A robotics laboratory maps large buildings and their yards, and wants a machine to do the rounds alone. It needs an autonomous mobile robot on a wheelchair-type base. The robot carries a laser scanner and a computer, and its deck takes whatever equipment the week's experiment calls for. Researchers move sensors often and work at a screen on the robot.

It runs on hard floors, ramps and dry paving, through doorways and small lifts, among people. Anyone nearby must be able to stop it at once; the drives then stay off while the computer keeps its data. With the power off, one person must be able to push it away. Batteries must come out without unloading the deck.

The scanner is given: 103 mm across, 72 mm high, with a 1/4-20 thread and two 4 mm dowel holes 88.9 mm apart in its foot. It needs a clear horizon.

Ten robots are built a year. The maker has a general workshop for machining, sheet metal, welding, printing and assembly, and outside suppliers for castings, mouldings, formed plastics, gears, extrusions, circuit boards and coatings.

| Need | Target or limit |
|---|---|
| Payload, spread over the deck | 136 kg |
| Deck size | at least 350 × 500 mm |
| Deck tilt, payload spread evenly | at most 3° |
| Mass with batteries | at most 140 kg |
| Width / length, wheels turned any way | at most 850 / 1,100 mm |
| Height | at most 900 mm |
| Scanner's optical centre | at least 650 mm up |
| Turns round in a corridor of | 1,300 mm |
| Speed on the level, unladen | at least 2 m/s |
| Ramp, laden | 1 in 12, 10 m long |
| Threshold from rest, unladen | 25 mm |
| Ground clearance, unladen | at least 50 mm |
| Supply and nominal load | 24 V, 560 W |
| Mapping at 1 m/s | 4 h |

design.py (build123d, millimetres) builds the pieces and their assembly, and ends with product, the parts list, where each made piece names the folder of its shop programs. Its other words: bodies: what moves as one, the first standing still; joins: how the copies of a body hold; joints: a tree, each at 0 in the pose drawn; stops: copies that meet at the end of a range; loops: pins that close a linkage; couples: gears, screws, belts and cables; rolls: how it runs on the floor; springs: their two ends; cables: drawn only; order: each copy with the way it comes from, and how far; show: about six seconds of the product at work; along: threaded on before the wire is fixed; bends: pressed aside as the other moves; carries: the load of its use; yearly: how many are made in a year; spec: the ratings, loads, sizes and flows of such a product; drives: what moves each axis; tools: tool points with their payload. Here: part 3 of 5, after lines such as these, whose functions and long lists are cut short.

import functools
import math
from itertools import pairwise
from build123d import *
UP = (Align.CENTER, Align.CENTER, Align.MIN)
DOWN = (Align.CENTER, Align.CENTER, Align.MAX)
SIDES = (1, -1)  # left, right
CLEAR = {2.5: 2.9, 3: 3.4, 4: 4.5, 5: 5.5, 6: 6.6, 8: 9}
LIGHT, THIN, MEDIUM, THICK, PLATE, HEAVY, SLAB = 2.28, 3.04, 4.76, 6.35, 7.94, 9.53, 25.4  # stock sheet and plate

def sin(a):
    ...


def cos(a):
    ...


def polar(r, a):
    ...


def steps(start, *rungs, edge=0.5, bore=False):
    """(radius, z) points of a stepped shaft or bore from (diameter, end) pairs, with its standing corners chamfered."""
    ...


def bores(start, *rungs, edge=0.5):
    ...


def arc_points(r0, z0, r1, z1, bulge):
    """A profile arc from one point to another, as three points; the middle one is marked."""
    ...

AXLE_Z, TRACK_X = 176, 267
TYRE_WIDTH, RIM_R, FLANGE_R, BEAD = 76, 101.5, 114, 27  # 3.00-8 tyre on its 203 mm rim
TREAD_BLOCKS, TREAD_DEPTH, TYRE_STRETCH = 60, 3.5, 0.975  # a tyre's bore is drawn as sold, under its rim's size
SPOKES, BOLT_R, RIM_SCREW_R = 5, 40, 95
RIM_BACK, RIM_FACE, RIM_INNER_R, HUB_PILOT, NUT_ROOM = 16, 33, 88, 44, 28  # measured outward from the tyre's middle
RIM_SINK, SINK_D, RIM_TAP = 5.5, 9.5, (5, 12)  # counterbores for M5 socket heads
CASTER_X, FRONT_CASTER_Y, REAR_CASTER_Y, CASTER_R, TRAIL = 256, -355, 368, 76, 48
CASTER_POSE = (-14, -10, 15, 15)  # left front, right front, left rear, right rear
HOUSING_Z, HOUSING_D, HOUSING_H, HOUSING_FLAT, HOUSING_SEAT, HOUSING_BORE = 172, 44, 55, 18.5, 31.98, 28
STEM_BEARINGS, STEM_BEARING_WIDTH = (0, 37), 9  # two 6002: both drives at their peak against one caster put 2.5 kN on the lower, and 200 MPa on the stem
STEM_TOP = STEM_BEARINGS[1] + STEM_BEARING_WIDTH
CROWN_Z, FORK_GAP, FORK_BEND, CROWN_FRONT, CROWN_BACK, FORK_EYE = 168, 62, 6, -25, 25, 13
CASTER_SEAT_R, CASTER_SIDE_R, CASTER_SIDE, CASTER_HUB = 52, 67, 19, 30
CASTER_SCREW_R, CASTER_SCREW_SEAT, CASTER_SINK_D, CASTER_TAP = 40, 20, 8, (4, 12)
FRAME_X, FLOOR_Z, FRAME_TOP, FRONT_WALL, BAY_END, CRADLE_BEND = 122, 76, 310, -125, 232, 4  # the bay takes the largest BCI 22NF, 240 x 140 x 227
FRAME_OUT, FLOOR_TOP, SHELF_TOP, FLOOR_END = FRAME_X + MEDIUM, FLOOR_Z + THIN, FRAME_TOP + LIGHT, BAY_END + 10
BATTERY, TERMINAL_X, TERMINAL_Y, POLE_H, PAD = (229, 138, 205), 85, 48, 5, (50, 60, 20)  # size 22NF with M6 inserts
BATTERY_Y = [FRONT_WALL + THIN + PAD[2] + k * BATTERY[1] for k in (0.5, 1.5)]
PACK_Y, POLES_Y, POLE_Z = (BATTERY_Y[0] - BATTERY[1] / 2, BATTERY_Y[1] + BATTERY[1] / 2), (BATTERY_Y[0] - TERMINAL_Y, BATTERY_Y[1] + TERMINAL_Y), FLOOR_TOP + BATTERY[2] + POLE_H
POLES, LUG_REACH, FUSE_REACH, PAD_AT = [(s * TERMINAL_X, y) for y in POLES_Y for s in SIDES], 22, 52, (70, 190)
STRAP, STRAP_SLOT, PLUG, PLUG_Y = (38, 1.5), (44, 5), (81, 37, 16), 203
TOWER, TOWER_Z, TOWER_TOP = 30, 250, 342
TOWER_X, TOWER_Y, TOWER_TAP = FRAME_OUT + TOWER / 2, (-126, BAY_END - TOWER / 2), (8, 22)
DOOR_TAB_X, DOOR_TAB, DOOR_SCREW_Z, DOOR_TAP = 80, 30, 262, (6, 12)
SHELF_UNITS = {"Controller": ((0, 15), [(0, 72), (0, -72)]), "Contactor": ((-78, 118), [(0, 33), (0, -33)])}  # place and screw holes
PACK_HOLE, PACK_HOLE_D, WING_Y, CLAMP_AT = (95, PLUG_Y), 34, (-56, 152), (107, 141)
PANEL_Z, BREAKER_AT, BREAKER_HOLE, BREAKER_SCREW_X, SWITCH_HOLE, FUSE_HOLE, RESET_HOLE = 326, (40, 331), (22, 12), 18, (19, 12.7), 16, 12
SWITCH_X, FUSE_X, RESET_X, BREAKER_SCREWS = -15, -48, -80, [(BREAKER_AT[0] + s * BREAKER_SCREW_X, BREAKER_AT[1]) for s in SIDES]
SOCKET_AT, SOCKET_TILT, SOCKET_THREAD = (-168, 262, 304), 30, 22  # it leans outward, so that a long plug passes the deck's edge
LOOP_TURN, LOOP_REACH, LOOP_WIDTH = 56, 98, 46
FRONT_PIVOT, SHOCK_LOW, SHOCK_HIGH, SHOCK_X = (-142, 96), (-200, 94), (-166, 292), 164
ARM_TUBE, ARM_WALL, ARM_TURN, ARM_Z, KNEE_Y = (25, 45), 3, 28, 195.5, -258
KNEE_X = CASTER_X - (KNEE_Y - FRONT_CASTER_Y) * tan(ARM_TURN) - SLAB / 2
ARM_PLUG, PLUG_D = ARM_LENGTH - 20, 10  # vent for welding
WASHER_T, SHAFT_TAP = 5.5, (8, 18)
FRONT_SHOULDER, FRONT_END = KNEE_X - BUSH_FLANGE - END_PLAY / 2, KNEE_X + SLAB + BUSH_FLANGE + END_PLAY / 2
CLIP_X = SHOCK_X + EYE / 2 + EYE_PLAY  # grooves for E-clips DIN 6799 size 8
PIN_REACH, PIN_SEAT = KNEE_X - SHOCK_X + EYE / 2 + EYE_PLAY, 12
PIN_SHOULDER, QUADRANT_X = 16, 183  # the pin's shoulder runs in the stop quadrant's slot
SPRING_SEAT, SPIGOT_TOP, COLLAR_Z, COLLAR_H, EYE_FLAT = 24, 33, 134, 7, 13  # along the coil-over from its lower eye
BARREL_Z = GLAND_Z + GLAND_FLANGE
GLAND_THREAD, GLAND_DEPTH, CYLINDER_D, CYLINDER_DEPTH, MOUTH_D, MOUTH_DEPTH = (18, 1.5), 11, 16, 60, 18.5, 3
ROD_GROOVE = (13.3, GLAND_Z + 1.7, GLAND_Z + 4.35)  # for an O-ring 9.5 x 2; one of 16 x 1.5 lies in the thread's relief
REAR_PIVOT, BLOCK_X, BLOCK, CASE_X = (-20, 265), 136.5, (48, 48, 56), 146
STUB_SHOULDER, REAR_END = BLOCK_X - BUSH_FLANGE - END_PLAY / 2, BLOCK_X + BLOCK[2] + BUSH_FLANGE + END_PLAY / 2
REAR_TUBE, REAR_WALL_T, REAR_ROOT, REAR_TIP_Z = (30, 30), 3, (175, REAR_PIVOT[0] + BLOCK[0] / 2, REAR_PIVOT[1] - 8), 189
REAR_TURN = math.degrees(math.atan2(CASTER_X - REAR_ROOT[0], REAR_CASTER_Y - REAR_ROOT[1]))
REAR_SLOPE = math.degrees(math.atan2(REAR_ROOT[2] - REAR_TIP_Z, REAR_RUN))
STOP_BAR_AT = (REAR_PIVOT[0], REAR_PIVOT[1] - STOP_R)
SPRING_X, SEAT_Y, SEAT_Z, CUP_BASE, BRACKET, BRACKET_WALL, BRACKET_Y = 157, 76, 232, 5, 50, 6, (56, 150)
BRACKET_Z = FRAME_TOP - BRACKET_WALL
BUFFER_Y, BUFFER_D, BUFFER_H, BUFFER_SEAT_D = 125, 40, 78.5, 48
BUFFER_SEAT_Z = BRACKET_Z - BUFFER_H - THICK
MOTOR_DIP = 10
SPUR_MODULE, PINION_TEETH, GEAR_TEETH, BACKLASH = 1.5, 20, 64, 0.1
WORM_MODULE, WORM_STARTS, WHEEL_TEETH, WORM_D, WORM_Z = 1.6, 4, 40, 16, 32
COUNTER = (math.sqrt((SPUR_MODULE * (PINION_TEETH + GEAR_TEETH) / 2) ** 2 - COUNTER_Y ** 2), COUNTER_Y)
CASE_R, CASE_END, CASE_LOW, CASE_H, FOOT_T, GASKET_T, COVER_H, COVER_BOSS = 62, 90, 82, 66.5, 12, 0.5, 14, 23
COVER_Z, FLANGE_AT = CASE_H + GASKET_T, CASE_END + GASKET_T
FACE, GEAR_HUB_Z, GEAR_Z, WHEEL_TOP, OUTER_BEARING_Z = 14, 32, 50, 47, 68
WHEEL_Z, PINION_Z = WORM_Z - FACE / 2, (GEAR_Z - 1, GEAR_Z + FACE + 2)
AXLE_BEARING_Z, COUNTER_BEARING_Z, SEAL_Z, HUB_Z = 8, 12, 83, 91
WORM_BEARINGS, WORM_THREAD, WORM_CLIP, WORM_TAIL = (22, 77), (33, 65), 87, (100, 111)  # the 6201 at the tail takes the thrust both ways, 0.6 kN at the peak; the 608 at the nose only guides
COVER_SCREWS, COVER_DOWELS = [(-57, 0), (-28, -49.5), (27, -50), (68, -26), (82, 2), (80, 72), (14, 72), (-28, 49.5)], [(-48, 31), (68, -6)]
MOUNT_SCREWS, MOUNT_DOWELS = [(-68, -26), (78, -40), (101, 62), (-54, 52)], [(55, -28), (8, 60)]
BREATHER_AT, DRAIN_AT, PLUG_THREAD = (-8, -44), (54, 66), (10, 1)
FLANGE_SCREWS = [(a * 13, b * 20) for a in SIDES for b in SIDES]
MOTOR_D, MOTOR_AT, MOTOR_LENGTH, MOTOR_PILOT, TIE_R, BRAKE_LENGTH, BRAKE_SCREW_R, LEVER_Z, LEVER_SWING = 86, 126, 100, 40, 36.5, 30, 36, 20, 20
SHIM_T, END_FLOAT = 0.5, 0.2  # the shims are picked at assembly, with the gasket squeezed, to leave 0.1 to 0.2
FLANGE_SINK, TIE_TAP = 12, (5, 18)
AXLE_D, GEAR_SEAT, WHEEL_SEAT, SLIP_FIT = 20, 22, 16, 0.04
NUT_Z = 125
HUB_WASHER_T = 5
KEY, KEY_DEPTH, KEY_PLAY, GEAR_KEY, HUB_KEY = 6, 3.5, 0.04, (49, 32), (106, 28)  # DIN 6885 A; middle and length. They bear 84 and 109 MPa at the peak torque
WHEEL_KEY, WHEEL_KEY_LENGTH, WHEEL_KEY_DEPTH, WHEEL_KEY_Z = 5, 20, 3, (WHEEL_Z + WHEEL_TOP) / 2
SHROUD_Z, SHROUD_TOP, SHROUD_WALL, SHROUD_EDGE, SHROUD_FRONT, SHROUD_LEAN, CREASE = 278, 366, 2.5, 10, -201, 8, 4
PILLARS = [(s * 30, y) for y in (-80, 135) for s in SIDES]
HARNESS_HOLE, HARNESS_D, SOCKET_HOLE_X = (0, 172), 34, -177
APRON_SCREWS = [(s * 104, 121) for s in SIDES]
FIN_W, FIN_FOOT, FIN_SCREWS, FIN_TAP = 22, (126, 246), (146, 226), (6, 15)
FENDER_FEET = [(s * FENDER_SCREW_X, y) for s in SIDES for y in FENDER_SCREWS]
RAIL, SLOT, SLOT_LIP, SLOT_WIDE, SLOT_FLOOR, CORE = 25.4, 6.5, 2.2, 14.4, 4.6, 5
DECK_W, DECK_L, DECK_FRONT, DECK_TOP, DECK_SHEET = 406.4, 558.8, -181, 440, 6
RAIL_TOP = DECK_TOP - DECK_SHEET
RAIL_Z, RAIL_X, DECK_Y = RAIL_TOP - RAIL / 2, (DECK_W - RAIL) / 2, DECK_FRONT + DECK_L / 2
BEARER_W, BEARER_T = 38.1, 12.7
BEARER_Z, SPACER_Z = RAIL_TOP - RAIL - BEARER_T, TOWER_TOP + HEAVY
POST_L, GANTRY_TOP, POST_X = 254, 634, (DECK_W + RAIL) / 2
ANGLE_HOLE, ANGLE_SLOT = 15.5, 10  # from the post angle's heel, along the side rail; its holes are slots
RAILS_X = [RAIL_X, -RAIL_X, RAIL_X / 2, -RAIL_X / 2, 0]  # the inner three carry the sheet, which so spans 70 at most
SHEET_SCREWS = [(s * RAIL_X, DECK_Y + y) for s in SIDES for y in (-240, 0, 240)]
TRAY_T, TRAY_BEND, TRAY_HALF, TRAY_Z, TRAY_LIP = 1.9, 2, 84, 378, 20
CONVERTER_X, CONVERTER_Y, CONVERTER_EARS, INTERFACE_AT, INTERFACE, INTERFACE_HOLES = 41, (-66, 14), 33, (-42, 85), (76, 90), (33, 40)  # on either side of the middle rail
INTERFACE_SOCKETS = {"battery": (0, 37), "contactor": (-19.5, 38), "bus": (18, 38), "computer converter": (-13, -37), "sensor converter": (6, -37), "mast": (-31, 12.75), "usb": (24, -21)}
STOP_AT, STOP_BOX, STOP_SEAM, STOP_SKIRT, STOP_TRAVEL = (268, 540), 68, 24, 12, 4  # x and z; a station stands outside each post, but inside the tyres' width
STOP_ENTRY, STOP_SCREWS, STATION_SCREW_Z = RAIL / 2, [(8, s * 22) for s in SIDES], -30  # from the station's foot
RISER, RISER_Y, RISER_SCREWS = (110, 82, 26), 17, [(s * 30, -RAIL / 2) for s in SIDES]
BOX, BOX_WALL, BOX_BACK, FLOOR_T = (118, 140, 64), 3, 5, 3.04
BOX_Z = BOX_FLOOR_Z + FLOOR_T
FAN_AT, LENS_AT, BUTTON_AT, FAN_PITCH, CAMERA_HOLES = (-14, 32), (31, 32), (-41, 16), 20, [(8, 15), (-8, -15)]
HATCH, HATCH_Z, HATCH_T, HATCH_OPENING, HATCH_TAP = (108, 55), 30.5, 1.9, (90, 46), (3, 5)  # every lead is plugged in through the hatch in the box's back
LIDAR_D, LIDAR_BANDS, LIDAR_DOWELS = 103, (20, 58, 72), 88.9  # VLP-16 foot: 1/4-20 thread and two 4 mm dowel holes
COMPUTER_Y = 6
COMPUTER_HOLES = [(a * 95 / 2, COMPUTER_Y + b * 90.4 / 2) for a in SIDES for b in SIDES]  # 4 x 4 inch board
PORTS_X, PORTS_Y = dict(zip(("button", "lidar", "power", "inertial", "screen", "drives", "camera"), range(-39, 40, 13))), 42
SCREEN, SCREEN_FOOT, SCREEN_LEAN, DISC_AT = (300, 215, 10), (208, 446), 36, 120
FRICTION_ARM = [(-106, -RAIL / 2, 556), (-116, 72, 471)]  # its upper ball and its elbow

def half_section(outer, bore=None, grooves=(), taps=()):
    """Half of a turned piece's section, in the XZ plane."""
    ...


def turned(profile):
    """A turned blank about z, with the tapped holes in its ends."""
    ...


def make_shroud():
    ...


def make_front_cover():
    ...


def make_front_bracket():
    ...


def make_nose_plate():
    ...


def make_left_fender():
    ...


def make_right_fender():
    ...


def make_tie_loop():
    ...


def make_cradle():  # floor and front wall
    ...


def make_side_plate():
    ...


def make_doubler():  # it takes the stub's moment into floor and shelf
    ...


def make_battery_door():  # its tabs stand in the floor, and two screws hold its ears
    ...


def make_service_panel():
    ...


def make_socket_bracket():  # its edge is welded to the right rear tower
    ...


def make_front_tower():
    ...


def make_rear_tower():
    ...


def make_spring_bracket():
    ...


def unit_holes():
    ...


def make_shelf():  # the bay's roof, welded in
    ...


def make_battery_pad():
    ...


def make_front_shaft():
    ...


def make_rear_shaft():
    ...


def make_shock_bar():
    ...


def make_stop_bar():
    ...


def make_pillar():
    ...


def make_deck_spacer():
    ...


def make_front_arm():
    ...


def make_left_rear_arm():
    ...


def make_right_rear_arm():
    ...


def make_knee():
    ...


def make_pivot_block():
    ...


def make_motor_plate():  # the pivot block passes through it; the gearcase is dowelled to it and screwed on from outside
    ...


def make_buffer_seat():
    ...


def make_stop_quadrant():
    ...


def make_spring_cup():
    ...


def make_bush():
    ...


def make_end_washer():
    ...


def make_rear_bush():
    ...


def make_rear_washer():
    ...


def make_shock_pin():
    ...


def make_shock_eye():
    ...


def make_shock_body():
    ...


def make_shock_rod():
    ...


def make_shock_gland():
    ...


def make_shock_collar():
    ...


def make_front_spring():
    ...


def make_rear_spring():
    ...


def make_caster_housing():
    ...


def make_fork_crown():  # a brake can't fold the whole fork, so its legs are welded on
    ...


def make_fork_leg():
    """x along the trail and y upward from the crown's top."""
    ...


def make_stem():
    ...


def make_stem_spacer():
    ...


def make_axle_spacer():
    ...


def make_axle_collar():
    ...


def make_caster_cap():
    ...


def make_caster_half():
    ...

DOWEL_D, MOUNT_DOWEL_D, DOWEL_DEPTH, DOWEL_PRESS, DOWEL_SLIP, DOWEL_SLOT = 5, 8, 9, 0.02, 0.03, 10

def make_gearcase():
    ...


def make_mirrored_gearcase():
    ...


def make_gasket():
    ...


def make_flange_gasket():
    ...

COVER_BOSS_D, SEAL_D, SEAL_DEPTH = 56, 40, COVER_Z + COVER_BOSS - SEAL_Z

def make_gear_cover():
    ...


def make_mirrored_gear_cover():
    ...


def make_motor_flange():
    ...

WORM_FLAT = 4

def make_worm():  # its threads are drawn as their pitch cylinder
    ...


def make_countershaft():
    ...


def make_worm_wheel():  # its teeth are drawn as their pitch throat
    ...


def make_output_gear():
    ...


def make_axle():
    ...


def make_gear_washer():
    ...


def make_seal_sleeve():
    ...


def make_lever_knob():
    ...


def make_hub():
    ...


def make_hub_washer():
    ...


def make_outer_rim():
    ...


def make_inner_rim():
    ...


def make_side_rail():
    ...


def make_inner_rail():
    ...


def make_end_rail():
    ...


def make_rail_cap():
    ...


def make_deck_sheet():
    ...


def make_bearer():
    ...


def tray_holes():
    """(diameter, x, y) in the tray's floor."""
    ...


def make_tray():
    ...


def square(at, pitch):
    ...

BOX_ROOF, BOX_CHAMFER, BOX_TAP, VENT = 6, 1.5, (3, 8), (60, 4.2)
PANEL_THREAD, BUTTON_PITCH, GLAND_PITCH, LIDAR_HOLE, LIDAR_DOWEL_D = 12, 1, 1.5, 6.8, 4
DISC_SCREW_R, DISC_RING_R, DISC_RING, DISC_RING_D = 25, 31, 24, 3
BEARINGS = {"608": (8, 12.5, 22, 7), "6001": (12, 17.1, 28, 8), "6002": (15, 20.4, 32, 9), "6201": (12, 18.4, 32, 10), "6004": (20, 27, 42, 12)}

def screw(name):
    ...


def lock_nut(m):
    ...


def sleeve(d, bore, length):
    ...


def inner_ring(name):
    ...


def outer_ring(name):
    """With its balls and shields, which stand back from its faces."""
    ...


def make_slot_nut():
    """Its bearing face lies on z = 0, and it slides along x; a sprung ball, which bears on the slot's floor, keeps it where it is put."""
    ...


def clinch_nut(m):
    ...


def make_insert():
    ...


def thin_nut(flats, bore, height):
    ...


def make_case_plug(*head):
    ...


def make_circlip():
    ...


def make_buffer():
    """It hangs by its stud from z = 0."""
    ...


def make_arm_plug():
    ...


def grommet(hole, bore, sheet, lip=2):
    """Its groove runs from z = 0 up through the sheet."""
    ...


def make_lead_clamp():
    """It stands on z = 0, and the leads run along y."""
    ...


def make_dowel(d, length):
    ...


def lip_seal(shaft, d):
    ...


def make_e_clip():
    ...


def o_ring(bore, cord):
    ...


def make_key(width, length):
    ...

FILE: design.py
def make_drive_tyre():
    w, top, bore, sectors = TYRE_WIDTH / 2, AXLE_Z, RIM_R * TYRE_STRETCH, 10
    side = [(bore, BEAD), (FLANGE_R + 0.5, BEAD), (FLANGE_R + 0.5, BEAD + 3), *arc_points(FLANGE_R + 3, BEAD + 5, top - 14, w - 3.5, -4.5)]
    section = half_section([*[(q[0], -q[1], *q[2:]) for q in side], (top, 0, "arc"), *side[::-1]], [(bore, -BEAD), (bore, BEAD)],
                           [(2 * (top - drop - TREAD_DEPTH), z - 1.2, z + 1.2) for z, drop in ((0, 0), (12, 1.6), (-12, 1.6), (23, 6), (-23, 6))])
    notches = []
    for z0, z1, drop0, drop1, phase in ((0, 12, 0, 1.6, 0.25), (12, 23, 1.6, 6, 0.75), (23, w + 1, 6, 20, 0.25)):
        for s in SIDES:
            cut = Face(Wire.make_polygon([(top - 2.5 - drop0, -2, s * z0), (top + 2, -2, s * z0), (top + 2, -2, s * z1), (top - 2.5 - drop1, -2, s * z1)]))
            notches += [Solid.extrude(cut, (0, 4, 0)).rotate(Axis.Z, (k + (phase + (s < 0) / 2) % 1) * 360 / TREAD_BLOCKS) for k in range(TREAD_BLOCKS // sectors)]
    sector = Solid.revolve(section, 360 / sectors, Axis.Z).cut(*notches)
    skin = sector.faces().sort_by(SortBy.AREA).filter_by(lambda f: f.geom_type != GeomType.PLANE or abs(f.area - section.area) > 1)
    with BuildPart() as p:
        add(Solid(Shell([f.rotate(Axis.Z, 360 * k / sectors) for k in range(sectors) for f in skin])), clean=False)
    return p.part


def make_caster_tyre():
    bore = CASTER_SEAT_R * TYRE_STRETCH
    side = [(bore, CASTER_SIDE), (CASTER_SIDE_R + 0.3, CASTER_SIDE), (CASTER_SIDE_R + 0.3, 23), (CASTER_R - 6.5, 23)]
    with BuildPart() as p:
        revolve(half_section([*[(r, -z) for r, z in side], (CASTER_R, 0, "arc"), *side[::-1]], [(bore, -CASTER_SIDE), (bore, CASTER_SIDE)]), Axis.Z)
        for z, r in ((4.5, CASTER_R - 2), (13.5, CASTER_R - 4)):
            for s in SIDES:
                revolve(half_section([(80, s * z - 0.8), (80, s * z + 0.8)], [(r, s * z - 0.8), (r, s * z + 0.8)]), Axis.Z, mode=Mode.SUBTRACT)
    return p.part


def with_flat(z0, z1, under=0.0):
    with BuildPart() as p:
        Cylinder(5 - under, z1 - z0, align=UP)
        split(bisect_by=Plane.YZ.offset(WORM_FLAT - under), keep=Keep.BOTTOM)
    return p.part.moved(Pos(0, 0, z0))


def make_coupling():
    with BuildPart() as p:
        Cylinder(12.5, 22, align=UP)
        add(with_flat(0, 22, 0.15), mode=Mode.SUBTRACT)
    return p.part


BRAKE_SCREWS = [polar(BRAKE_SCREW_R, 45 + 90 * k) for k in range(4)]
LEAD_Z = 76


def make_stator():
    """Steel tube with its magnets, both end bells, four brush caps and the lead outlet."""
    with BuildPart() as p:
        revolve(half_section(steps(-2, (MOTOR_PILOT - 0.05, 0), (MOTOR_D, 10), (MOTOR_D - 4, 64), (MOTOR_D, MOTOR_LENGTH)), bores(-2, (12.2, 8), (62, 92), (12.2, MOTOR_LENGTH))), Axis.Z)
        with Locations(*[Location((0, 0, LEAD_Z + 4), (0, 0, 45 + 90 * k)) * Location((41, 0, 0), (0, 90, 0)) for k in range(4)]):
            Cylinder(9, 6, align=UP)
        with Locations((0, -44, LEAD_Z)):
            Box(22, 8, 16)
        with Locations(*[(s * TIE_R, 0, MOTOR_LENGTH) for s in SIDES]):
            CounterBoreHole(CLEAR[5] / 2, 4.6, 6)
        with Locations(*[(*at, MOTOR_LENGTH) for at in BRAKE_SCREWS]):
            Hole(2, 8)
    return p.part


def make_armature():
    with BuildPart() as p:
        revolve(half_section(steps(-3, (12, 14), (48, 20), (60, 62), (48, 68), (30, 86), (12, MOTOR_LENGTH + 2))), Axis.Z)
        add([with_flat(-13, -3), with_flat(MOTOR_LENGTH + 2, MOTOR_LENGTH + 9)])
    return p.part


def lever_outline():
    with BuildSketch() as s:
        Circle(16)
        Rectangle(92, 10, align=(Align.MIN, Align.CENTER))
    return s.sketch


def make_brake(hand):
    """Housing with coil, spring and pressure plate; on either side its lever releases upward."""
    with BuildPart() as p:
        revolve(half_section(steps(0, (MOTOR_D, BRAKE_LENGTH), edge=1.5), [(30, 0), (30, 8.2), (8, 8.2), (8, 14), (0, 14)]), Axis.Z)
        with BuildSketch(Plane.XY.offset(LEVER_Z - 0.1)):
            for a in range(0, LEVER_SWING + 1, 5):
                add(lever_outline(), rotation=hand * a)
            Circle(16.2)
            Circle(5, mode=Mode.SUBTRACT)
        extrude(amount=4.2, mode=Mode.SUBTRACT)
        with Locations(*[(*at, BRAKE_LENGTH) for at in BRAKE_SCREWS]):
            CounterBoreHole(CLEAR[4] / 2, 3.8, 5.5)
    return p.part


def make_brake_disc():
    with BuildPart() as p:
        Cylinder(28, 5, align=UP)
        add(with_flat(0, 5), mode=Mode.SUBTRACT)
    return p.part


def make_brake_lever():
    with BuildPart() as p:
        extrude(lever_outline(), 4)
        Hole(5.05)
    return p.part


def make_battery():
    """With its two handles folded flat."""
    with BuildPart() as p:
        with BuildSketch():
            RectangleRounded(*BATTERY[:2], 6)
        extrude(amount=BATTERY[2])
        with BuildSketch(Plane.XY.offset(BATTERY[2])):
            with GridLocations(92, 0, 2, 1):
                RectangleRounded(42, 104, 10)
                RectangleRounded(28, 90, 4, mode=Mode.SUBTRACT)
            with Locations(*[(s * TERMINAL_X, -TERMINAL_Y) for s in SIDES]):
                Circle(9)
        extrude(amount=POLE_H)
        with Locations(*[(s * TERMINAL_X, -TERMINAL_Y, BATTERY[2] + POLE_H) for s in SIDES]):
            Hole(3, 11)
    return p.part


def make_pole_lug(reach):
    """Bolt, lug and boot; the lead leaves along y."""
    with BuildPart() as p:
        Cylinder(12, 12, align=UP)
        Box(14, reach, 11, align=(Align.CENTER, Align.MIN, Align.MIN))
        Cylinder(3, 9, align=DOWN)
    return p.part


def make_battery_strap():
    """It runs round both batteries and under the floor, with its buckle behind."""
    width, t = STRAP
    length, height = PACK_Y[1] - PACK_Y[0], THIN + BATTERY[2]
    with BuildPart() as p:
        with BuildSketch(Plane.YZ):
            RectangleRounded(length + 2 * t, height + 2 * t, t)
            Rectangle(length, height, mode=Mode.SUBTRACT)
        extrude(amount=width / 2, both=True)
        with Locations((0, length / 2 + t, 40)):
            Box(width + 8, 10, 48, align=(Align.CENTER, Align.MIN, Align.CENTER))
    return p.part


def make_battery_plug():
    """Both halves, mated."""
    with BuildPart() as p:
        Box(*PLUG, align=UP)
        chamfer(p.edges().filter_by(Axis.X), 1.5)
    return p.part


def boxed_unit(size, holes, m, foot=3):
    """A cased unit on a foot plate with screw holes."""
    with BuildPart() as p:
        Box(*size, align=UP)
        fillet(p.edges().filter_by(Axis.Z), 3)
        Box(*[max(size[k] - 8, 2 * max(abs(at[k]) for at in holes) + 2 * m + 2) for k in (0, 1)], foot, align=UP)
        with Locations(*holes):
            Hole(CLEAR[m] / 2, foot + 1)
    return p.part


def make_controller():
    with BuildPart() as p:
        add(boxed_unit((100, 128, 34), SHELF_UNITS["Controller"][1], 5))
        with Locations(*[(x, 0, 34) for x in range(-42, 43, 12)]):
            Box(3, 120, 6, align=UP)
        with Locations(*[(s * 52, y, 14) for y in (-40, 10) for s in SIDES]):
            Box(4, 26, 22)
        with Locations((0, 65, 25)):
            Box(60, 2, 10)
    return p.part


def make_contactor():
    with BuildPart() as p:
        add(boxed_unit((34, 40, 30), SHELF_UNITS["Contactor"][1], 5))
        with Locations(*[(0, s * 23, 21) for s in SIDES]):
            Box(12, 6, 10)
    return p.part


def make_breaker():
    """Its front lies on z = 0 behind the panel, and its toggle stands out."""
    with BuildPart() as p:
        Box(48, 26, 44, align=DOWN)
        with Locations(*[(s * 27, 5, -35) for s in SIDES]):
            Box(6, 10, 12)
        Box(BREAKER_HOLE[0] - 1, BREAKER_HOLE[1] - 1, 4, align=UP)
        with Locations(Location((0, 0, 2), (0, 20, 0))):
            Box(6, 9, 16, align=UP)
        with Locations(*[(s * BREAKER_SCREW_X, 0) for s in SIDES]):
            Hole(2, 8)
    return p.part


def make_fuse_holder():
    return turned(dict(outer=steps(-30, (FUSE_HOLE, 0), (21, 3), (16, 12))))


def make_main_switch():
    with BuildPart() as p:
        Box(21, 15, 2, align=UP)
        Box(*SWITCH_HOLE, 11, align=DOWN)
        Box(7.8, 4.8, 17.1, align=DOWN)
        with BuildSketch(Plane.XZ):
            Polygon((-8.3, 2), (8.3, 2), (8.3, 5.1), (-8.3, 3.1), align=None)
        extrude(amount=5, both=True)
    return p.part


def make_converter():
    with BuildPart() as p:
        add(boxed_unit((54, 74, 24), [(s * CONVERTER_EARS, s * 20) for s in SIDES], 4))
        with Locations(*[(x, 0, 24) for x in range(-21, 22, 7)]):
            Box(2, 68, 7, align=UP)
    return p.part


def make_charge_socket():
    with BuildPart() as p:
        revolve(half_section(steps(-16, (SOCKET_THREAD, 0), (30, 25), (37, 38), edge=1.5)), Axis.Z)
    return p.part


def stop_skirts():
    """The lid's corners, which reach down over the base from z = 0."""
    half = STOP_BOX / 2
    with BuildPart() as p:
        with BuildSketch():
            RectangleRounded(STOP_BOX, STOP_BOX, 7)
            RectangleRounded(STOP_BOX - 5, STOP_BOX - 5, 4.5, mode=Mode.SUBTRACT)
        extrude(amount=-STOP_SKIRT)
        for plane in (Plane.XZ, Plane.YZ):
            with BuildSketch(plane):
                Polygon((8 - half, -STOP_SKIRT), (half - 8, -STOP_SKIRT), (6, 0), (-6, 0), align=None)
            extrude(amount=half, both=True, mode=Mode.SUBTRACT)
    return p.part


def make_stop_base(*entries):
    with BuildPart() as p:
        with BuildSketch():
            RectangleRounded(STOP_BOX, STOP_BOX, 7)
        extrude(amount=STOP_SEAM)
        with Locations((0, 0, STOP_SEAM)):
            add(stop_skirts(), mode=Mode.SUBTRACT)
        with Locations((0, 0, 8)):
            Box(56, 34, 20, align=UP, mode=Mode.SUBTRACT)
        with Locations(*[(x, 0) for x in entries]):
            Hole(PANEL_THREAD / 2, 9)
        with Locations(*STOP_SCREWS):
            Hole(2, 11)
    return p.part

def make_stop_lid():
    with BuildPart() as p:
        for z, size in ((0, STOP_BOX), (22, STOP_BOX), (27, STOP_BOX - 8)):
            with BuildSketch(Plane.XY.offset(z)):
                RectangleRounded(size, size, 7)
        loft(ruled=True)
        add(stop_skirts())
        Box(56, 56, 23, align=UP, mode=Mode.SUBTRACT)
        Hole(11)
    return p.part


def make_stop_switch():
    """Collar and contact block, in a 22 mm hole."""
    with BuildPart() as p:
        revolve(half_section(steps(-24, (30, -4), (22, 0), (28, 13))), Axis.Z)
        revolve(half_section([(8, -12 - STOP_TRAVEL), (8, -6), (6, -6), (6, 13)]), Axis.Z, mode=Mode.SUBTRACT)
    return p.part


def make_stop_button():
    with BuildPart() as p:
        revolve(half_section([(7.9, -12), (7.9, -6), (5.95, -6), (5.95, 13 + STOP_TRAVEL), (15, 13 + STOP_TRAVEL), (17, 21), (17, 38), (15, 41)]), Axis.Z)
    return p.part


def make_lidar_base():
    with BuildPart() as p:
        revolve(half_section([(LIDAR_D / 2 - 1, 0), (LIDAR_D / 2, 1), (LIDAR_D / 2, LIDAR_BANDS[0])]), Axis.Z)
        Cylinder(5, LIDAR_BANDS[1], align=UP)
        Hole(3.175, 8)
        with Locations(*[(s * LIDAR_DOWELS / 2, 0) for s in SIDES]):
            Hole(2.02, 5)
        with Locations(Location((0, LIDAR_D / 2 - 2, 10), (-90, 0, 0))):
            Cylinder(5, 8, align=UP)
    return p.part


def make_lidar_cap():
    with BuildPart() as p:
        Cylinder(LIDAR_D / 2, LIDAR_BANDS[2] - LIDAR_BANDS[1], align=UP)
        fillet(p.edges().sort_by(Axis.Z)[-1], 2.5)
    return p.part


def make_lidar_rotor():
    with BuildPart() as p:
        Cylinder(45, LIDAR_BANDS[1] - LIDAR_BANDS[0] - 0.4, align=UP)
        split(bisect_by=Plane.XZ.offset(32), keep=Keep.BOTTOM)
        with Locations(*[Location((s * 14, -32, 19), (90, 0, 0)) for s in SIDES]):
            Cylinder(11, 4, align=UP)
        Hole(5.03)
    return p.part


def make_camera():
    with BuildPart() as p:
        Box(22, 36, 18, align=DOWN)
        Cylinder(11, BOX_WALL, align=UP)
        Hole(6, 6)
        with Locations(*CAMERA_HOLES):
            Hole(1.25, 7)
    return p.part


def make_lens():
    with BuildPart() as p:
        revolve(half_section(steps(-BOX_WALL - 4, (12, 0), (26, 4), (28, 13), edge=0.8), [(4, -BOX_WALL - 4), (4, 2), (10, 7), (11, 7), (11, 9.5), (10, 10), (11, 13)]), Axis.Z)
    return p.part


def make_lens_glass():
    with BuildPart() as p:
        revolve(half_section([(11, 7), (11, 9.5), *arc_points(10, 9.9, 0, 12, 0.5)]), Axis.Z)
    return p.part


def make_fan():
    with BuildPart() as p:
        Box(25, 25, 10, align=DOWN)
        Hole(11.5)
        Cylinder(5.5, 10, align=DOWN)
        with Locations((0, 0, -5)):
            with PolarLocations(8.5, 7):
                Box(7, 0.8, 7, rotation=(35, 0, 0))
        with Locations(*square((0, 0), FAN_PITCH)):
            Hole(1.25)
    return p.part


def make_panel_button():
    with BuildPart() as p:
        revolve(half_section(steps(-16, (12, 0), (14, 1.5), (9, 2.5), edge=0.3)), Axis.Z)
    return p.part


def make_computer():
    with BuildPart() as p:
        Box(101.6, 101.6, 1.6, align=UP)
        with Locations((0, -6, 1.6)):
            Box(74, 66, 16, align=UP)
        with Locations(*[(x, PORTS_Y, 1.6) for x in PORTS_X.values()]):
            Box(11, 16, 13, align=UP)
        with Locations(*[(x, y - COMPUTER_Y) for x, y in COMPUTER_HOLES]):
            Hole(1.6, 3)
    return p.part


def make_gland():
    with BuildPart() as p:
        revolve(half_section(steps(-8, (12, 0), (15, 3.5), (12, 5.5), (16.7, 17), (13, 22)), [(3.3, -8), (3.3, 22)]), Axis.Z)
    return p.part


def make_screen():
    """Its back lies on z = 0, and y runs up from its lower edge."""
    w, h, t = SCREEN
    with BuildPart() as p:
        with BuildSketch():
            RectangleRounded(w, h, 6, align=(Align.CENTER, Align.MIN))
        extrude(amount=-t)
        with Locations((0, h / 2 + 4, -t)):
            Box(w - 16, h - 36, 0.6, align=UP, mode=Mode.SUBTRACT)
        with Locations(*[(s * (w / 2 - 26), 0, -t / 4) for s in SIDES]):
            Box(36, 2 * (SCREEN_FOOT[1] - DECK_TOP) / cos(SCREEN_LEAN), t / 2)
        with Locations((0, DISC_AT)):
            with PolarLocations(DISC_SCREW_R, 4, 45):
                Hole(2, 7)
    return p.part


SCREEN_PLACE = Plane((0, *SCREEN_FOOT), x_dir=(1, 0, 0), z_dir=(0, -cos(SCREEN_LEAN), -sin(SCREEN_LEAN))).location
DISC_TOP = SCREEN_PLACE * Pos(0, DISC_AT, 16)
BAR_UNDER = GANTRY_TOP - RAIL


def make_friction_arm():  # one piece, as it stands with its three joints locked
    ball, elbow = map(Vector, FRICTION_ARM)
    top, tip, way = Vector(ball.X, ball.Y, BAR_UNDER), DISC_TOP.position, DISC_TOP.z_axis.direction
    wrist = tip + way * 26
    pin = (wrist - elbow).cross(elbow - ball).normalized()
    rods = [(top + Vector(0, 0, 7), top, 6), (top, top - Vector(0, 0, 38), 28), (top, ball, 10), (ball, elbow, 19), (elbow, wrist, 17), (wrist, tip, 10), (tip + way * 10, tip, 24), (tip, tip - way * 7, 6),
            (elbow - pin * 14, elbow + pin * 14, 32), (elbow + pin * 14, elbow + pin * 22, 10), (elbow + pin * 22, elbow + pin * 32, 30)]
    with BuildPart() as p:
        for a, b, d in rods:
            with Locations(Plane(a, z_dir=b - a)):
                Cylinder(d / 2, (b - a).length, align=UP)
        with Locations(ball, wrist):
            Sphere(12)
    return p.part


# ---------------------------------------------------------------- places
def facing(origin, z, x=None):
    return Plane(origin, x_dir=x, z_dir=z).location


def across(side, x, y, z):
    """Its z points outward on that side."""
    return facing((side * x, y, z), (side, 0, 0), (0, 1, 0))


def flat_side(side, x, thickness):
    """For a plate that is drawn in the robot's y and z."""
    return Plane.YZ.offset(x if side > 0 else -x - thickness).location


FLIP = Rot(180, 0, 0)
TAIL = (0, cos(MOTOR_DIP), -sin(MOTOR_DIP))
CASES = [facing((s * CASE_X, 0, AXLE_Z), (s, 0, 0), TAIL) for s in SIDES]
WORMS = [g * facing((0, 0, WORM_Z), (1, 0, 0), (0, 1, 0)) for g in CASES]
LINES = [g * facing((0, 0, WORM_Z), (1, 0, 0), (0, 0, 1)) for g in CASES]
MOTORS = [m * Pos(0, 0, MOTOR_AT) * Rot(0, 0, 90 - 90 * s) for m, s in zip(LINES, SIDES)]
BRAKES = [m * Pos(0, 0, MOTOR_AT + MOTOR_LENGTH) for m in LINES]
COUNTERS = [g * Pos(COUNTER[0], -s * COUNTER[1]) * Rot(0, 0, 90 * s) for g, s in zip(CASES, SIDES)]
MESH = math.degrees(math.atan2(COUNTER[1], COUNTER[0]))
GEAR_STEP = 360 / GEAR_TEETH
GEAR_PHASE = MESH - ((-90 - MESH - 180) % (360 / PINION_TEETH)) * PINION_TEETH / GEAR_TEETH + GEAR_STEP / 2
AXLES = [g * Rot(0, 0, -s * (GEAR_PHASE - GEAR_STEP * round((90 + MOTOR_DIP + GEAR_PHASE) / GEAR_STEP))) for g, s in zip(CASES, SIDES)]
WHEELS = [a * Pos(0, 0, TRACK_X - CASE_X) for a in AXLES]
STEMS = [(s * CASTER_X, y) for y in (FRONT_CASTER_Y, REAR_CASTER_Y) for s in SIDES]
ARM_WAYS = [Vector(-s * sin(ARM_TURN), cos(ARM_TURN)) for s in SIDES] + [Vector(-s * sin(REAR_TURN), -cos(REAR_TURN)) for s in SIDES]
HOUSINGS = [facing((*at, HOUSING_Z), (0, 0, 1), way) for at, way in zip(STEMS, ARM_WAYS)]
FORKS = [Pos(*at, CROWN_Z) * Rot(0, 0, 90 + a) for at, a in zip(STEMS, CASTER_POSE)]
ROLLERS = [f * Pos(TRAIL, 0, CASTER_R - CROWN_Z) * Rot(-90, 0, 0) for f in FORKS]
HALVES = [r * turn for r in ROLLERS for turn in (Location(), FLIP * Rot(0, 0, 90))]
FRONT_TUBES = [facing(Vector(*at, ARM_Z) + way * HOUSING_FLAT, (0, 0, s), way) for at, way, s in zip(STEMS, ARM_WAYS, SIDES)]
REAR_TUBES = [facing((s * REAR_ROOT[0], *REAR_ROOT[1:]), -way * sin(REAR_SLOPE) + Vector(0, 0, cos(REAR_SLOPE)), -way * cos(REAR_SLOPE) - Vector(0, 0, sin(REAR_SLOPE))) for s, way in zip(SIDES, ARM_WAYS[2:])]
SHOCK_WAY = Vector(0, SHOCK_HIGH[0] - SHOCK_LOW[0], SHOCK_HIGH[1] - SHOCK_LOW[1]).normalized()
SHOCKS = [facing((s * SHOCK_X, *SHOCK_LOW), SHOCK_WAY, (s, 0, 0)) for s in SIDES]
FRONT_BUSHES, REAR_BUSHES = [[place for s in SIDES for place in (across(s, x, *at) * FLIP, across(s, x + wide, *at))] for x, wide, at in ((KNEE_X, SLAB, FRONT_PIVOT), (BLOCK_X, BLOCK[2], REAR_PIVOT))]
SHAFT_ENDS = [across(s, x, *at) for x, at in ((FRONT_END, FRONT_PIVOT), (REAR_END, REAR_PIVOT)) for s in SIDES]
SOCKET = Location(SOCKET_AT, (0, -SOCKET_TILT, 0))
PANEL_BACK = BAY_END - LIGHT
TOWERS = [(s * TOWER_X, y) for y in TOWER_Y for s in SIDES]
CORNERS = [(s, f) for s in SIDES for f in SIDES]  # side, and rear or front
END_RAIL_Y = [DECK_Y + f * (DECK_L - RAIL) / 2 for f in SIDES]
BAR_Z = GANTRY_TOP - RAIL / 2
# places on the slots, side by side: z out of the slot, x along it
SHEET_SLOTS = [Pos(*at, RAIL_TOP) * Rot(0, 0, 90) for at in SHEET_SCREWS]
BEARER_SLOTS = [facing((x, y, RAIL_TOP - RAIL), (0, 0, -1), (0, 1, 0)) for x in RAILS_X for y in TOWER_Y]
TRAY_SLOTS = BEARER_SLOTS[4:8]
SIDE_SLOTS = [across(s, DECK_W / 2, f * (RAIL + ANGLE_HOLE), RAIL_Z) for s, f in CORNERS]
FOOT_SLOTS = [facing((s * POST_X, f * RAIL, RAIL_Z - k * RAIL), (0, f, 0), (0, 0, 1)) for s, f in CORNERS for k in range(2)]
HEAD_SLOTS = [facing((s * POST_X, f * RAIL, BAR_Z - k * RAIL), (0, f, 0), (0, 0, 1)) for s, f in CORNERS for k in range(3)]
BAR_SLOTS = [facing((s * (POST_X - k * RAIL), f * RAIL, BAR_Z), (0, f, 0), (1, 0, 0)) for s, f in CORNERS for k in (1, 2)]
RISER_SLOTS = [Pos(*at, GANTRY_TOP) for at in RISER_SCREWS]
ARM_SLOT = Pos(*FRICTION_ARM[0][:2], BAR_UNDER) * FLIP
MAST_X, MAST_Y, MAST_Z = POST_X - SLOT_FLOOR - 3.2, RAIL / 2, BAR_Z - SLOT_FLOOR - 3.2  # the mast lead lies in the slots of the right post and the crossbar, and the USB lead in those of the left
CLIPS = [(-TRAY_HALF - 10, 185), (TRAY_HALF + 10, INTERFACE_AT[1] + INTERFACE_SOCKETS["usb"][1])]
BOX_FRONT = facing((0, -BOX[1] / 2, BOX_Z), (0, -1, 0), (1, 0, 0))
BOX_HATCH = BOX_FRONT * Pos(0, 0, -BOX[1] - HATCH_T)
LIDAR_Z, ROOF_Z = BOX_Z + BOX[2], BOX_Z + BOX[2] - BOX_ROOF
STATIONS = [Pos(s * STOP_AT[0], 0, STOP_AT[1]) * Rot(0, 0, s * 90) for s in SIDES]
STOP_TOPS = [place * Pos(0, 0, 51) for place in STATIONS]
STATION_SLOTS = [facing((s * (POST_X + RAIL / 2), f * RAIL / 2, STOP_AT[1] + STATION_SCREW_Z), (s, 0, 0), (0, 0, 1)) for s, f in CORNERS]
CONVERTER_SCREWS = [(x, y) for d, x, y in tray_holes()[:4]]
BOARD_SCREWS = [(x, y) for d, x, y in tray_holes()[-4:]]
# Every screw that has no lock nut is set with threadlocker, in plastics with one that spares them
SCREWS = {"Shaft screw": "ISO10642 M8x20", "Caster axle": "ISO7380 M8x85", "Caster screw": "ISO4762 M4x30", "Cover screw": "ISO7380 M5x25", "Mount screw": "ISO4762 M8x20",
          "Flange screw": "ISO4762 M5x20", "Tie bolt": "ISO4762 M5x110", "Brake screw": "ISO4762 M4x30", "Wheel bolt": "ISO7380 M8x25", "Rim screw": "ISO4762 M5x35", "Apron screw": "ISO7380 M5x8",
          "Bracket screw": "ISO7380 M6x16", "Door screw": "ISO7380 M6x12", "Unit screw": "ISO7380 M5x10", "Fender screw": "ISO7380 M5x10", "Pillar screw": "ISO7380 M5x12", "Shroud screw": "ISO7380 M5x12",
          "Front deck bolt": "ISO4762 M8x85", "Rear deck bolt": "ISO4762 M8x75", "Corner screw": "ISO7380 M6x30", "Bearer screw": "ISO7380 M6x20", "Sheet screw": "ISO7380 M6x14", "Side screw": "ISO7380 M6x12",
          "Foot screw": "ISO7380 M6x12", "Head screw": "ISO7380 M6x12", "Bar screw": "ISO7380 M6x12", "Riser screw": "ISO7380 M6x16", "Tray screw": "ISO7380 M6x20", "Converter screw": "ISO7380 M4x8",
          "Board screw": "ISO7380 M3x6", "Computer screw": "ISO7380 M3x6", "Floor screw": "ISO7380 M4x10", "Box screw": "ISO7380 M3x10", "Fan screw": "ISO7380 M2.5x12", "Camera screw": "ISO7380 M2.5x8",
          "Power board screw": "ISO7380 M3x10", "Inertial screw": "ISO7380 M3x16", "Disc screw": "ISO7380 M4x10", "Stop box screw": "ISO7380 M4x16", "Station screw": "ISO7380 M6x12", "Breaker screw": "ISO7380 M4x8", "Hatch screw": "ISO7380 M3x6"}


def each(part, places):
    return [place * part for place in places]


def screws(name, places):
    return each(screw(SCREWS[name]), places)


def lifted(places, z):
    return [place * Pos(0, 0, z) for place in places]


def pattern(places, spots, z=0):
    return [place * Pos(*at, z) for place in places for at in spots]


def on_cases(spots, z):
    """Points of the right gearcase, on the left case and on the right."""
    return [g * Pos(x, -s * y, z) for g, s in zip(CASES, SIDES) for x, y in spots]


def rearward(x, z, y=BAY_END):
    return facing((x, y, z), (0, 1, 0), (-1, 0, 0))


def on(spots, z, turn=Location()):
    return [Pos(*at, z) * turn for at in spots]


def circle(r, count, start=0):
    return [polar(r, start + 360 * k / count) for k in range(count)]


if __name__ == "__main__":
    slot_nut, stem_seats = make_slot_nut(), [h * Pos(0, 0, z) for h in HOUSINGS for z in STEM_BEARINGS]
    counter_seats = [c * Pos(0, 0, z) for c in COUNTERS for z in (COUNTER_BEARING_Z, OUTER_BEARING_Z)]
    assembly = Compound(children=[
        Pos(0, 0, FLOOR_Z) * make_cradle(),  # Cradle-1
        *each(make_side_plate(), [flat_side(s, FRAME_X, MEDIUM) for s in SIDES]),  # Side plate
        *each(make_doubler(), [flat_side(s, FRAME_OUT, THICK) for s in SIDES]),  # Doubler
        across(1, 0, *FRONT_PIVOT) * make_front_shaft(),  # Front shaft-1
        *each(make_rear_shaft(), [across(s, 0, *REAR_PIVOT) for s in SIDES]),  # Rear shaft
        across(1, 0, *SHOCK_HIGH) * make_shock_bar(),  # Shock bar-1
        *each(make_stop_bar(), [across(s, FRAME_X, *STOP_BAR_AT) for s in SIDES]),  # Stop bar
        *each(make_stop_quadrant(), [flat_side(s, QUADRANT_X, MEDIUM) * Pos(*FRONT_PIVOT) for s in SIDES]),  # Stop quadrant
        *each(make_front_tower(), on(TOWERS[:2], TOWER_Z)),  # Front tower
        *each(make_rear_tower(), on(TOWERS[2:], TOWER_Z)),  # Rear tower
        *each(make_spring_bracket(), [facing((s * FRAME_OUT, sum(BRACKET_Y) / 2, FRAME_TOP), (0, 0, -1), (0, s, 0)) for s in SIDES]),  # Spring bracket
        *each(make_buffer(), [Pos(s * SPRING_X, BUFFER_Y, BRACKET_Z) for s in SIDES]),  # Buffer
        *each(clinch_nut(5), [facing((x, FRONT_WALL + THIN, z), (0, 1, 0)) for x, z in APRON_SCREWS]),  # Apron nut
        Plane.XZ.offset(-FRONT_WALL).location * make_front_cover(),  # Front cover-1
        *screws("Apron screw", pattern([Plane.XZ.offset(-FRONT_WALL).location], APRON_SCREWS, SHROUD_WALL)),  # Apron screw
        Plane.YZ.offset(-FIN_W / 2).location * make_front_bracket(),  # Front bracket-1
        *screws("Bracket screw", [facing((0, FRONT_WALL + THIN, z), (0, 1, 0)) for z in FIN_SCREWS]),  # Bracket screw
        *each(make_battery(), [Pos(0, y, FLOOR_TOP) * Rot(0, 0, a) for y, a in zip(BATTERY_Y, (0, 180))]),  # Battery
        *each(make_battery_pad(), [rearward(s * PAD_AT[0], PAD_AT[1], FRONT_WALL + THIN) for s in SIDES]),  # Battery pad
        *each(make_pole_lug(LUG_REACH), on(POLES[:2] + POLES[3:], POLE_Z)),  # Pole lug
        Pos(*POLES[2], POLE_Z) * Rot(0, 0, 180) * make_pole_lug(FUSE_REACH),  # Fused lug-1
        Pos(0, sum(PACK_Y) / 2, FLOOR_Z + (THIN + BATTERY[2]) / 2) * make_battery_strap(),  # Battery strap-1
        Pos(0, PLUG_Y, FLOOR_TOP) * make_battery_plug(),  # Battery plug-1
        Plane.XZ.offset(-BAY_END - THIN).location * make_battery_door(),  # Battery door-1
        *screws("Door screw", [rearward(s * TOWER_X, DOOR_SCREW_Z, BAY_END + THIN) for s in SIDES]),  # Door screw
        Pos(0, 0, FRAME_TOP) * make_shelf(),  # Shelf-1
        Plane.XZ.offset(-BAY_END).location * make_service_panel(),  # Service panel-1
        Pos(*SHELF_UNITS["Controller"][0], SHELF_TOP) * make_controller(),  # Controller-1
        rearward(*BREAKER_AT, PANEL_BACK) * make_breaker(),  # Breaker-1
        *screws("Breaker screw", [rearward(*at) for at in BREAKER_SCREWS]),  # Breaker screw
        rearward(SWITCH_X, PANEL_Z) * make_main_switch(),  # Main switch-1
        rearward(RESET_X, PANEL_Z) * make_panel_button(),  # Reset button-1
        rearward(RESET_X, PANEL_Z, PANEL_BACK - 2.5) * thin_nut(14, RESET_HOLE, 2.5),  # Reset nut-1
        Pos(*SHELF_UNITS["Contactor"][0], SHELF_TOP) * make_contactor(),  # Contactor-1
        rearward(FUSE_X, PANEL_Z) * make_fuse_holder(),  # Fuse holder-1
        rearward(FUSE_X, PANEL_Z, PANEL_BACK - 3) * thin_nut(19, FUSE_HOLE, 3),  # Fuse nut-1
        *each(clinch_nut(5), on(unit_holes(), FRAME_TOP, FLIP)),  # Unit nut
        *screws("Unit screw", on(unit_holes(), SHELF_TOP + 3)),  # Unit screw
        SOCKET * make_socket_bracket(),  # Socket bracket-1
        SOCKET * make_charge_socket(),  # Charge socket-1
        SOCKET * Pos(0, 0, -THIN - 4) * thin_nut(27, SOCKET_THREAD, 4),  # Socket nut-1
        *each(make_lead_clamp(), [Pos(s * CLAMP_AT[0], CLAMP_AT[1], SHELF_TOP) * Rot(0, 0, 90 - 90 * s) for s in SIDES]),  # Lead clamp
        Pos(*PACK_HOLE, FRAME_TOP) * grommet(PACK_HOLE_D, 28, LIGHT),  # Pole grommet-1
        Pos(0, 0, AXLE_Z) * make_left_fender(),  # Left fender-1
        Pos(0, 0, AXLE_Z) * make_right_fender(),  # Right fender-1
        *each(make_insert(), on(FENDER_FEET, SHELF_TOP, FLIP)),  # Fender insert
        *screws("Fender screw", on(FENDER_FEET, FRAME_TOP, FLIP)),  # Fender screw
        *each(make_pillar(), on(PILLARS, SHELF_TOP)),  # Pillar
        *screws("Pillar screw", on(PILLARS, FRAME_TOP, FLIP)),  # Pillar screw
        make_shroud(),  # Shroud-1
        *screws("Shroud screw", on(PILLARS, SHROUD_TOP)),  # Shroud screw
        Pos(*HARNESS_HOLE, SHROUD_TOP - SHROUD_WALL) * grommet(HARNESS_D, 28, SHROUD_WALL),  # Shroud grommet-1
        Location((0, SHROUD_FRONT, SHROUD_Z), (90 - SHROUD_LEAN, 0, 0)) * Pos(0, -4) * make_nose_plate(),  # Nose plate-1
        *each(make_tie_loop(), [Pos(*at, TOWER_TOP) * Rot(0, 0, s * LOOP_TURN - 90) for at, s in zip(TOWERS, SIDES)]),  # Tie loop

        *each(make_front_arm(), FRONT_TUBES),  # Front arm
        *each(make_arm_plug(), [t * Location((ARM_PLUG, ARM_TUBE[0] / 2, 0), (-90, 0, 0)) for t in FRONT_TUBES]),  # Arm plug
        *each(make_knee(), [flat_side(s, KNEE_X, SLAB) for s in SIDES]),  # Knee
        *each(make_shock_pin(), [across(s, KNEE_X, *SHOCK_LOW) * FLIP for s in SIDES]),  # Shock pin
        *each(make_bush(), FRONT_BUSHES),  # Bush
        *each(make_rear_bush(), REAR_BUSHES),  # Rear bush
        *each(make_end_washer(), SHAFT_ENDS[:2]),  # End washer
        *each(make_rear_washer(), SHAFT_ENDS[2:]),  # Rear washer
        *screws("Shaft screw", lifted(SHAFT_ENDS, WASHER_T)),  # Shaft screw
        *each(make_shock_body(), SHOCKS),  # Shock body
        *each(make_shock_gland(), SHOCKS),  # Shock gland
        *each(make_shock_rod(), SHOCKS),  # Shock rod
        *each(o_ring(9.5, 2), lifted(SHOCKS, sum(ROD_GROOVE[1:]) / 2)),  # Rod seal
        *each(o_ring(16, 1.5), lifted(SHOCKS, BARREL_Z + MOUTH_DEPTH / 2)),  # Gland seal
        *each(make_shock_eye(), SHOCKS),  # Shock eye
        *each(make_shock_collar(), lifted(SHOCKS, COLLAR_Z)),  # Shock collar
        *each(make_front_spring(), lifted(SHOCKS, SPRING_SEAT)),  # Front spring
        *each(make_e_clip(), [across(s, CLIP_X + 0.05, *SHOCK_HIGH) for s in SIDES]),  # Upper clip
        *each(make_e_clip(), [across(s, KNEE_X - PIN_REACH - 1.05, *SHOCK_LOW) for s in SIDES]),  # Lower clip
        REAR_TUBES[0] * make_left_rear_arm(),  # Left rear arm-1
        REAR_TUBES[1] * make_right_rear_arm(),  # Right rear arm-1
        *each(make_pivot_block(), [across(s, BLOCK_X, *REAR_PIVOT) for s in SIDES]),  # Pivot block
        *each(make_motor_plate(), [flat_side(s, CASE_X - PLATE, PLATE) for s in SIDES]),  # Motor plate
        *each(make_spring_cup(), [Pos(s * SPRING_X, SEAT_Y, z) * turn for z, turn in ((SEAT_Z, Location()), (BRACKET_Z, FLIP)) for s in SIDES]),  # Spring cup
        *each(make_buffer_seat(), [Pos(s * SPRING_X, BUFFER_Y, BUFFER_SEAT_Z) for s in SIDES]),  # Buffer seat
        *each(make_rear_spring(), [Pos(s * SPRING_X, SEAT_Y, SEAT_Z + CUP_BASE) for s in SIDES]),  # Rear spring

        *each(make_caster_housing(), HOUSINGS),  # Caster housing
        *each(outer_ring("6002"), stem_seats),  # Stem bearing outer
        *each(inner_ring("6002"), stem_seats),  # Stem bearing inner
        *each(make_stem_spacer(), lifted(HOUSINGS, STEM_BEARING_WIDTH)),  # Stem spacer
        *each(make_stem(), HOUSINGS),  # Stem
        *each(thin_nut(18, 12, 6), lifted(HOUSINGS, STEM_TOP)),  # Stem nut
        *each(make_caster_cap(), lifted(HOUSINGS, HOUSING_H)),  # Caster cap
        *each(make_fork_crown(), FORKS),  # Fork crown
        *each(make_fork_leg(), [f * Plane.XZ.offset(y).location for f in FORKS for y in (FORK_GAP / 2, -FORK_GAP / 2 - MEDIUM)]),  # Fork leg
        *each(make_caster_tyre(), ROLLERS),  # Caster tyre
        *each(make_caster_half(), HALVES),  # Caster half
        *screws("Caster screw", pattern(HALVES, circle(CASTER_SCREW_R, 2), CASTER_SCREW_SEAT)),  # Caster screw
        *each(outer_ring("608"), lifted(HALVES, 21)),  # Wheel bearing outer
        *each(inner_ring("608"), lifted(HALVES, 21)),  # Wheel bearing inner
        *each(make_axle_spacer(), lifted(ROLLERS, -21)),  # Axle spacer
        *each(make_axle_collar(), lifted(HALVES, 28)),  # Axle collar
        *screws("Caster axle", lifted(HALVES[::2], FORK_GAP / 2 + MEDIUM)),  # Caster axle
        *each(lock_nut(8), lifted(HALVES[1::2], FORK_GAP / 2 + MEDIUM)),  # Caster nut

        CASES[0] * make_mirrored_gearcase(),  # Mirrored gearcase-1
        CASES[1] * make_gearcase(),  # Gearcase-1
        *screws("Mount screw", on_cases(MOUNT_SCREWS, FOOT_T)),  # Mount screw
        *each(make_dowel(MOUNT_DOWEL_D, 16), on_cases(MOUNT_DOWELS, -7.5)),  # Mount dowel
        *each(make_gasket(), [CASES[0] * Pos(0, 0, COVER_Z) * FLIP, CASES[1] * Pos(0, 0, CASE_H)]),  # Gasket
        CASES[0] * Pos(0, 0, COVER_Z) * make_mirrored_gear_cover(),  # Mirrored gear cover-1
        CASES[1] * Pos(0, 0, COVER_Z) * make_gear_cover(),  # Gear cover-1
        *each(make_case_plug((14, 4), (12, 12)), on_cases([BREATHER_AT], COVER_Z + COVER_H)),  # Breather
        *each(make_case_plug((14, 3)), on_cases([DRAIN_AT], COVER_Z + COVER_H)),  # Drain plug
        *each(make_dowel(DOWEL_D, 16), on_cases(COVER_DOWELS, CASE_H - 8)),  # Cover dowel
        *screws("Cover screw", on_cases(COVER_SCREWS, COVER_Z + COVER_H)),  # Cover screw
        *each(make_worm(), WORMS),  # Worm
        *each(outer_ring("608"), lifted(WORMS, WORM_BEARINGS[0])),  # Worm nose bearing outer
        *each(inner_ring("608"), lifted(WORMS, WORM_BEARINGS[0])),  # Worm nose bearing inner
        *each(outer_ring("6201"), lifted(WORMS, WORM_BEARINGS[1])),  # Worm tail bearing outer
        *each(inner_ring("6201"), lifted(WORMS, WORM_BEARINGS[1])),  # Worm tail bearing inner
        *each(make_circlip(), lifted(WORMS, WORM_CLIP + 0.05)),  # Worm clip
        *each(make_countershaft(), COUNTERS),  # Countershaft
        *each(make_worm_wheel(), lifted(COUNTERS, WHEEL_Z)),  # Worm wheel
        *each(make_key(WHEEL_KEY, WHEEL_KEY_LENGTH), pattern(COUNTERS, [(WHEEL_SEAT / 2 - WHEEL_KEY_DEPTH, 0)], WHEEL_KEY_Z)),  # Wheel key
        *each(outer_ring("6001"), counter_seats),  # Counter bearing outer
        *each(inner_ring("6001"), counter_seats),  # Counter bearing inner
        *each(sleeve(27.9, 20.1, SHIM_T), lifted(counter_seats[1::2], BEARINGS["6001"][3])),  # Counter shim
        *each(make_axle(), AXLES),  # Axle
        *each(make_output_gear(), lifted(AXLES, GEAR_Z)),  # Output gear
        *each(make_gear_washer(), lifted(AXLES, OUTER_BEARING_Z - 2)),  # Gear washer
        *each(make_key(KEY, GEAR_KEY[1]), pattern(AXLES, [(GEAR_SEAT / 2 - KEY_DEPTH, 0)], GEAR_KEY[0])),  # Gear key

        *each(make_key(KEY, HUB_KEY[1]), pattern(AXLES, [(AXLE_D / 2 - KEY_DEPTH, 0)], HUB_KEY[0])),  # Hub key
        *each(outer_ring("6002"), lifted(AXLES, AXLE_BEARING_Z)),  # Axle end bearing outer
        *each(inner_ring("6002"), lifted(AXLES, AXLE_BEARING_Z)),  # Axle end bearing inner
        *each(outer_ring("6004"), lifted(AXLES, OUTER_BEARING_Z)),  # Axle main bearing outer
        *each(inner_ring("6004"), lifted(AXLES, OUTER_BEARING_Z)),  # Axle main bearing inner
        *each(sleeve(41.9, 30.1, SHIM_T), lifted(AXLES, OUTER_BEARING_Z + BEARINGS["6004"][3])),  # Axle shim
        *each(make_seal_sleeve(), lifted(AXLES, 80)),  # Seal sleeve
        *each(lip_seal(25, SEAL_D), lifted(CASES, SEAL_Z)),  # Output seal
        *each(make_flange_gasket(), lifted(LINES, CASE_END)),  # Flange gasket
        *each(make_motor_flange(), lifted(LINES, FLANGE_AT)),  # Motor flange
        *screws("Flange screw", pattern(LINES, [(z, y) for y, z in FLANGE_SCREWS], FLANGE_AT + FLANGE_SINK)),  # Flange screw
        *each(lip_seal(12, 22), lifted(LINES, FLANGE_AT + 2)),  # Input seal
        *each(make_coupling(), lifted(WORMS, WORM_TAIL[0] + 1)),  # Coupling
        *each(make_stator(), MOTORS),  # Motor stator
        *each(make_armature(), lifted(WORMS, MOTOR_AT)),  # Motor armature
        *screws("Tie bolt", pattern(MOTORS, circle(TIE_R, 2), MOTOR_LENGTH - 6)),  # Tie bolt
        BRAKES[0] * make_brake(-1),  # Mirrored brake-1
        BRAKES[1] * make_brake(1),  # Brake-1
        *each(make_brake_disc(), lifted(WORMS, MOTOR_AT + MOTOR_LENGTH + 2.5)),  # Brake disc
        *each(make_brake_lever(), lifted(BRAKES, LEVER_Z)),  # Brake lever
        *each(make_lever_knob(), [b * facing((74, 0, LEVER_Z + 2), (1, 0, 0), (0, 0, 1)) for b in BRAKES]),  # Lever knob
        *screws("Brake screw", pattern(BRAKES, BRAKE_SCREWS, BRAKE_LENGTH - 5.5)),  # Brake screw
        *each(make_hub(), AXLES),  # Hub
        *each(make_hub_washer(), lifted(AXLES, NUT_Z)),  # Hub washer
        *each(lock_nut(12), lifted(AXLES, NUT_Z + HUB_WASHER_T)),  # Hub nut
        *each(make_outer_rim(), WHEELS),  # Outer rim
        *each(make_inner_rim(), [w * FLIP for w in WHEELS]),  # Inner rim
        *each(make_drive_tyre(), WHEELS),  # Drive tyre
        *screws("Rim screw", pattern([w * FLIP for w in WHEELS], circle(RIM_SCREW_R, SPOKES), BEAD + 4 - RIM_SINK)),  # Rim screw
        *screws("Wheel bolt", pattern(WHEELS, circle(BOLT_R, SPOKES), RIM_FACE)),  # Wheel bolt

        *each(make_deck_spacer(), on(TOWERS, SPACER_Z)),  # Deck spacer
        *each(make_bearer(), [Pos(0, y, BEARER_Z) for y in TOWER_Y]),  # Bearer
        *screws("Front deck bolt", on(TOWERS[:2], BEARER_Z + BEARER_T)),  # Front deck bolt
        *screws("Rear deck bolt", on(TOWERS[2:], BEARER_Z + BEARER_T)),  # Rear deck bolt
        *each(make_side_rail(), [facing((x, DECK_Y, RAIL_Z), (0, 1, 0), (1, 0, 0)) for x in RAILS_X[:2]]),  # Side rail
        *each(make_inner_rail(), [facing((x, DECK_Y, RAIL_Z), (0, 1, 0), (1, 0, 0)) for x in RAILS_X[2:]]),  # Inner rail
        *each(make_end_rail(), [facing((0, y, RAIL_Z), (1, 0, 0), (0, f, 0)) for y, f in zip(END_RAIL_Y, SIDES)]),  # End rail
        *each(make_rail_cap(), [across(s, DECK_W / 2 + 2, y, RAIL_Z) * FLIP for y in END_RAIL_Y for s in SIDES]),  # Rail cap
        *screws("Corner screw", [facing((s * RAIL_X, y + f * SLOT_FLOOR, RAIL_Z), (0, f, 0)) for y, f in zip(END_RAIL_Y, SIDES) for s in SIDES]),  # Corner screw
        *each(slot_nut, lifted(BEARER_SLOTS, -SLOT_LIP)),  # Bearer nut
        *screws("Bearer screw", lifted([slot for slot in BEARER_SLOTS if slot not in TRAY_SLOTS], BEARER_T)),  # Bearer screw
        Pos(0, DECK_Y, RAIL_TOP) * make_deck_sheet(),  # Deck sheet-1
        *each(slot_nut, lifted(SHEET_SLOTS, -SLOT_LIP)),  # Sheet nut
        *each(sleeve(12, 6.4, 1.6), lifted(SHEET_SLOTS, DECK_SHEET)),  # Sheet washer
        *screws("Sheet screw", lifted(SHEET_SLOTS, DECK_SHEET + 1.6)),  # Sheet screw
        Pos(0, 0, TRAY_Z) * make_tray(),  # Tray-1
        *screws("Tray screw", lifted(TRAY_SLOTS, BEARER_T + TRAY_T)),  # Tray screw
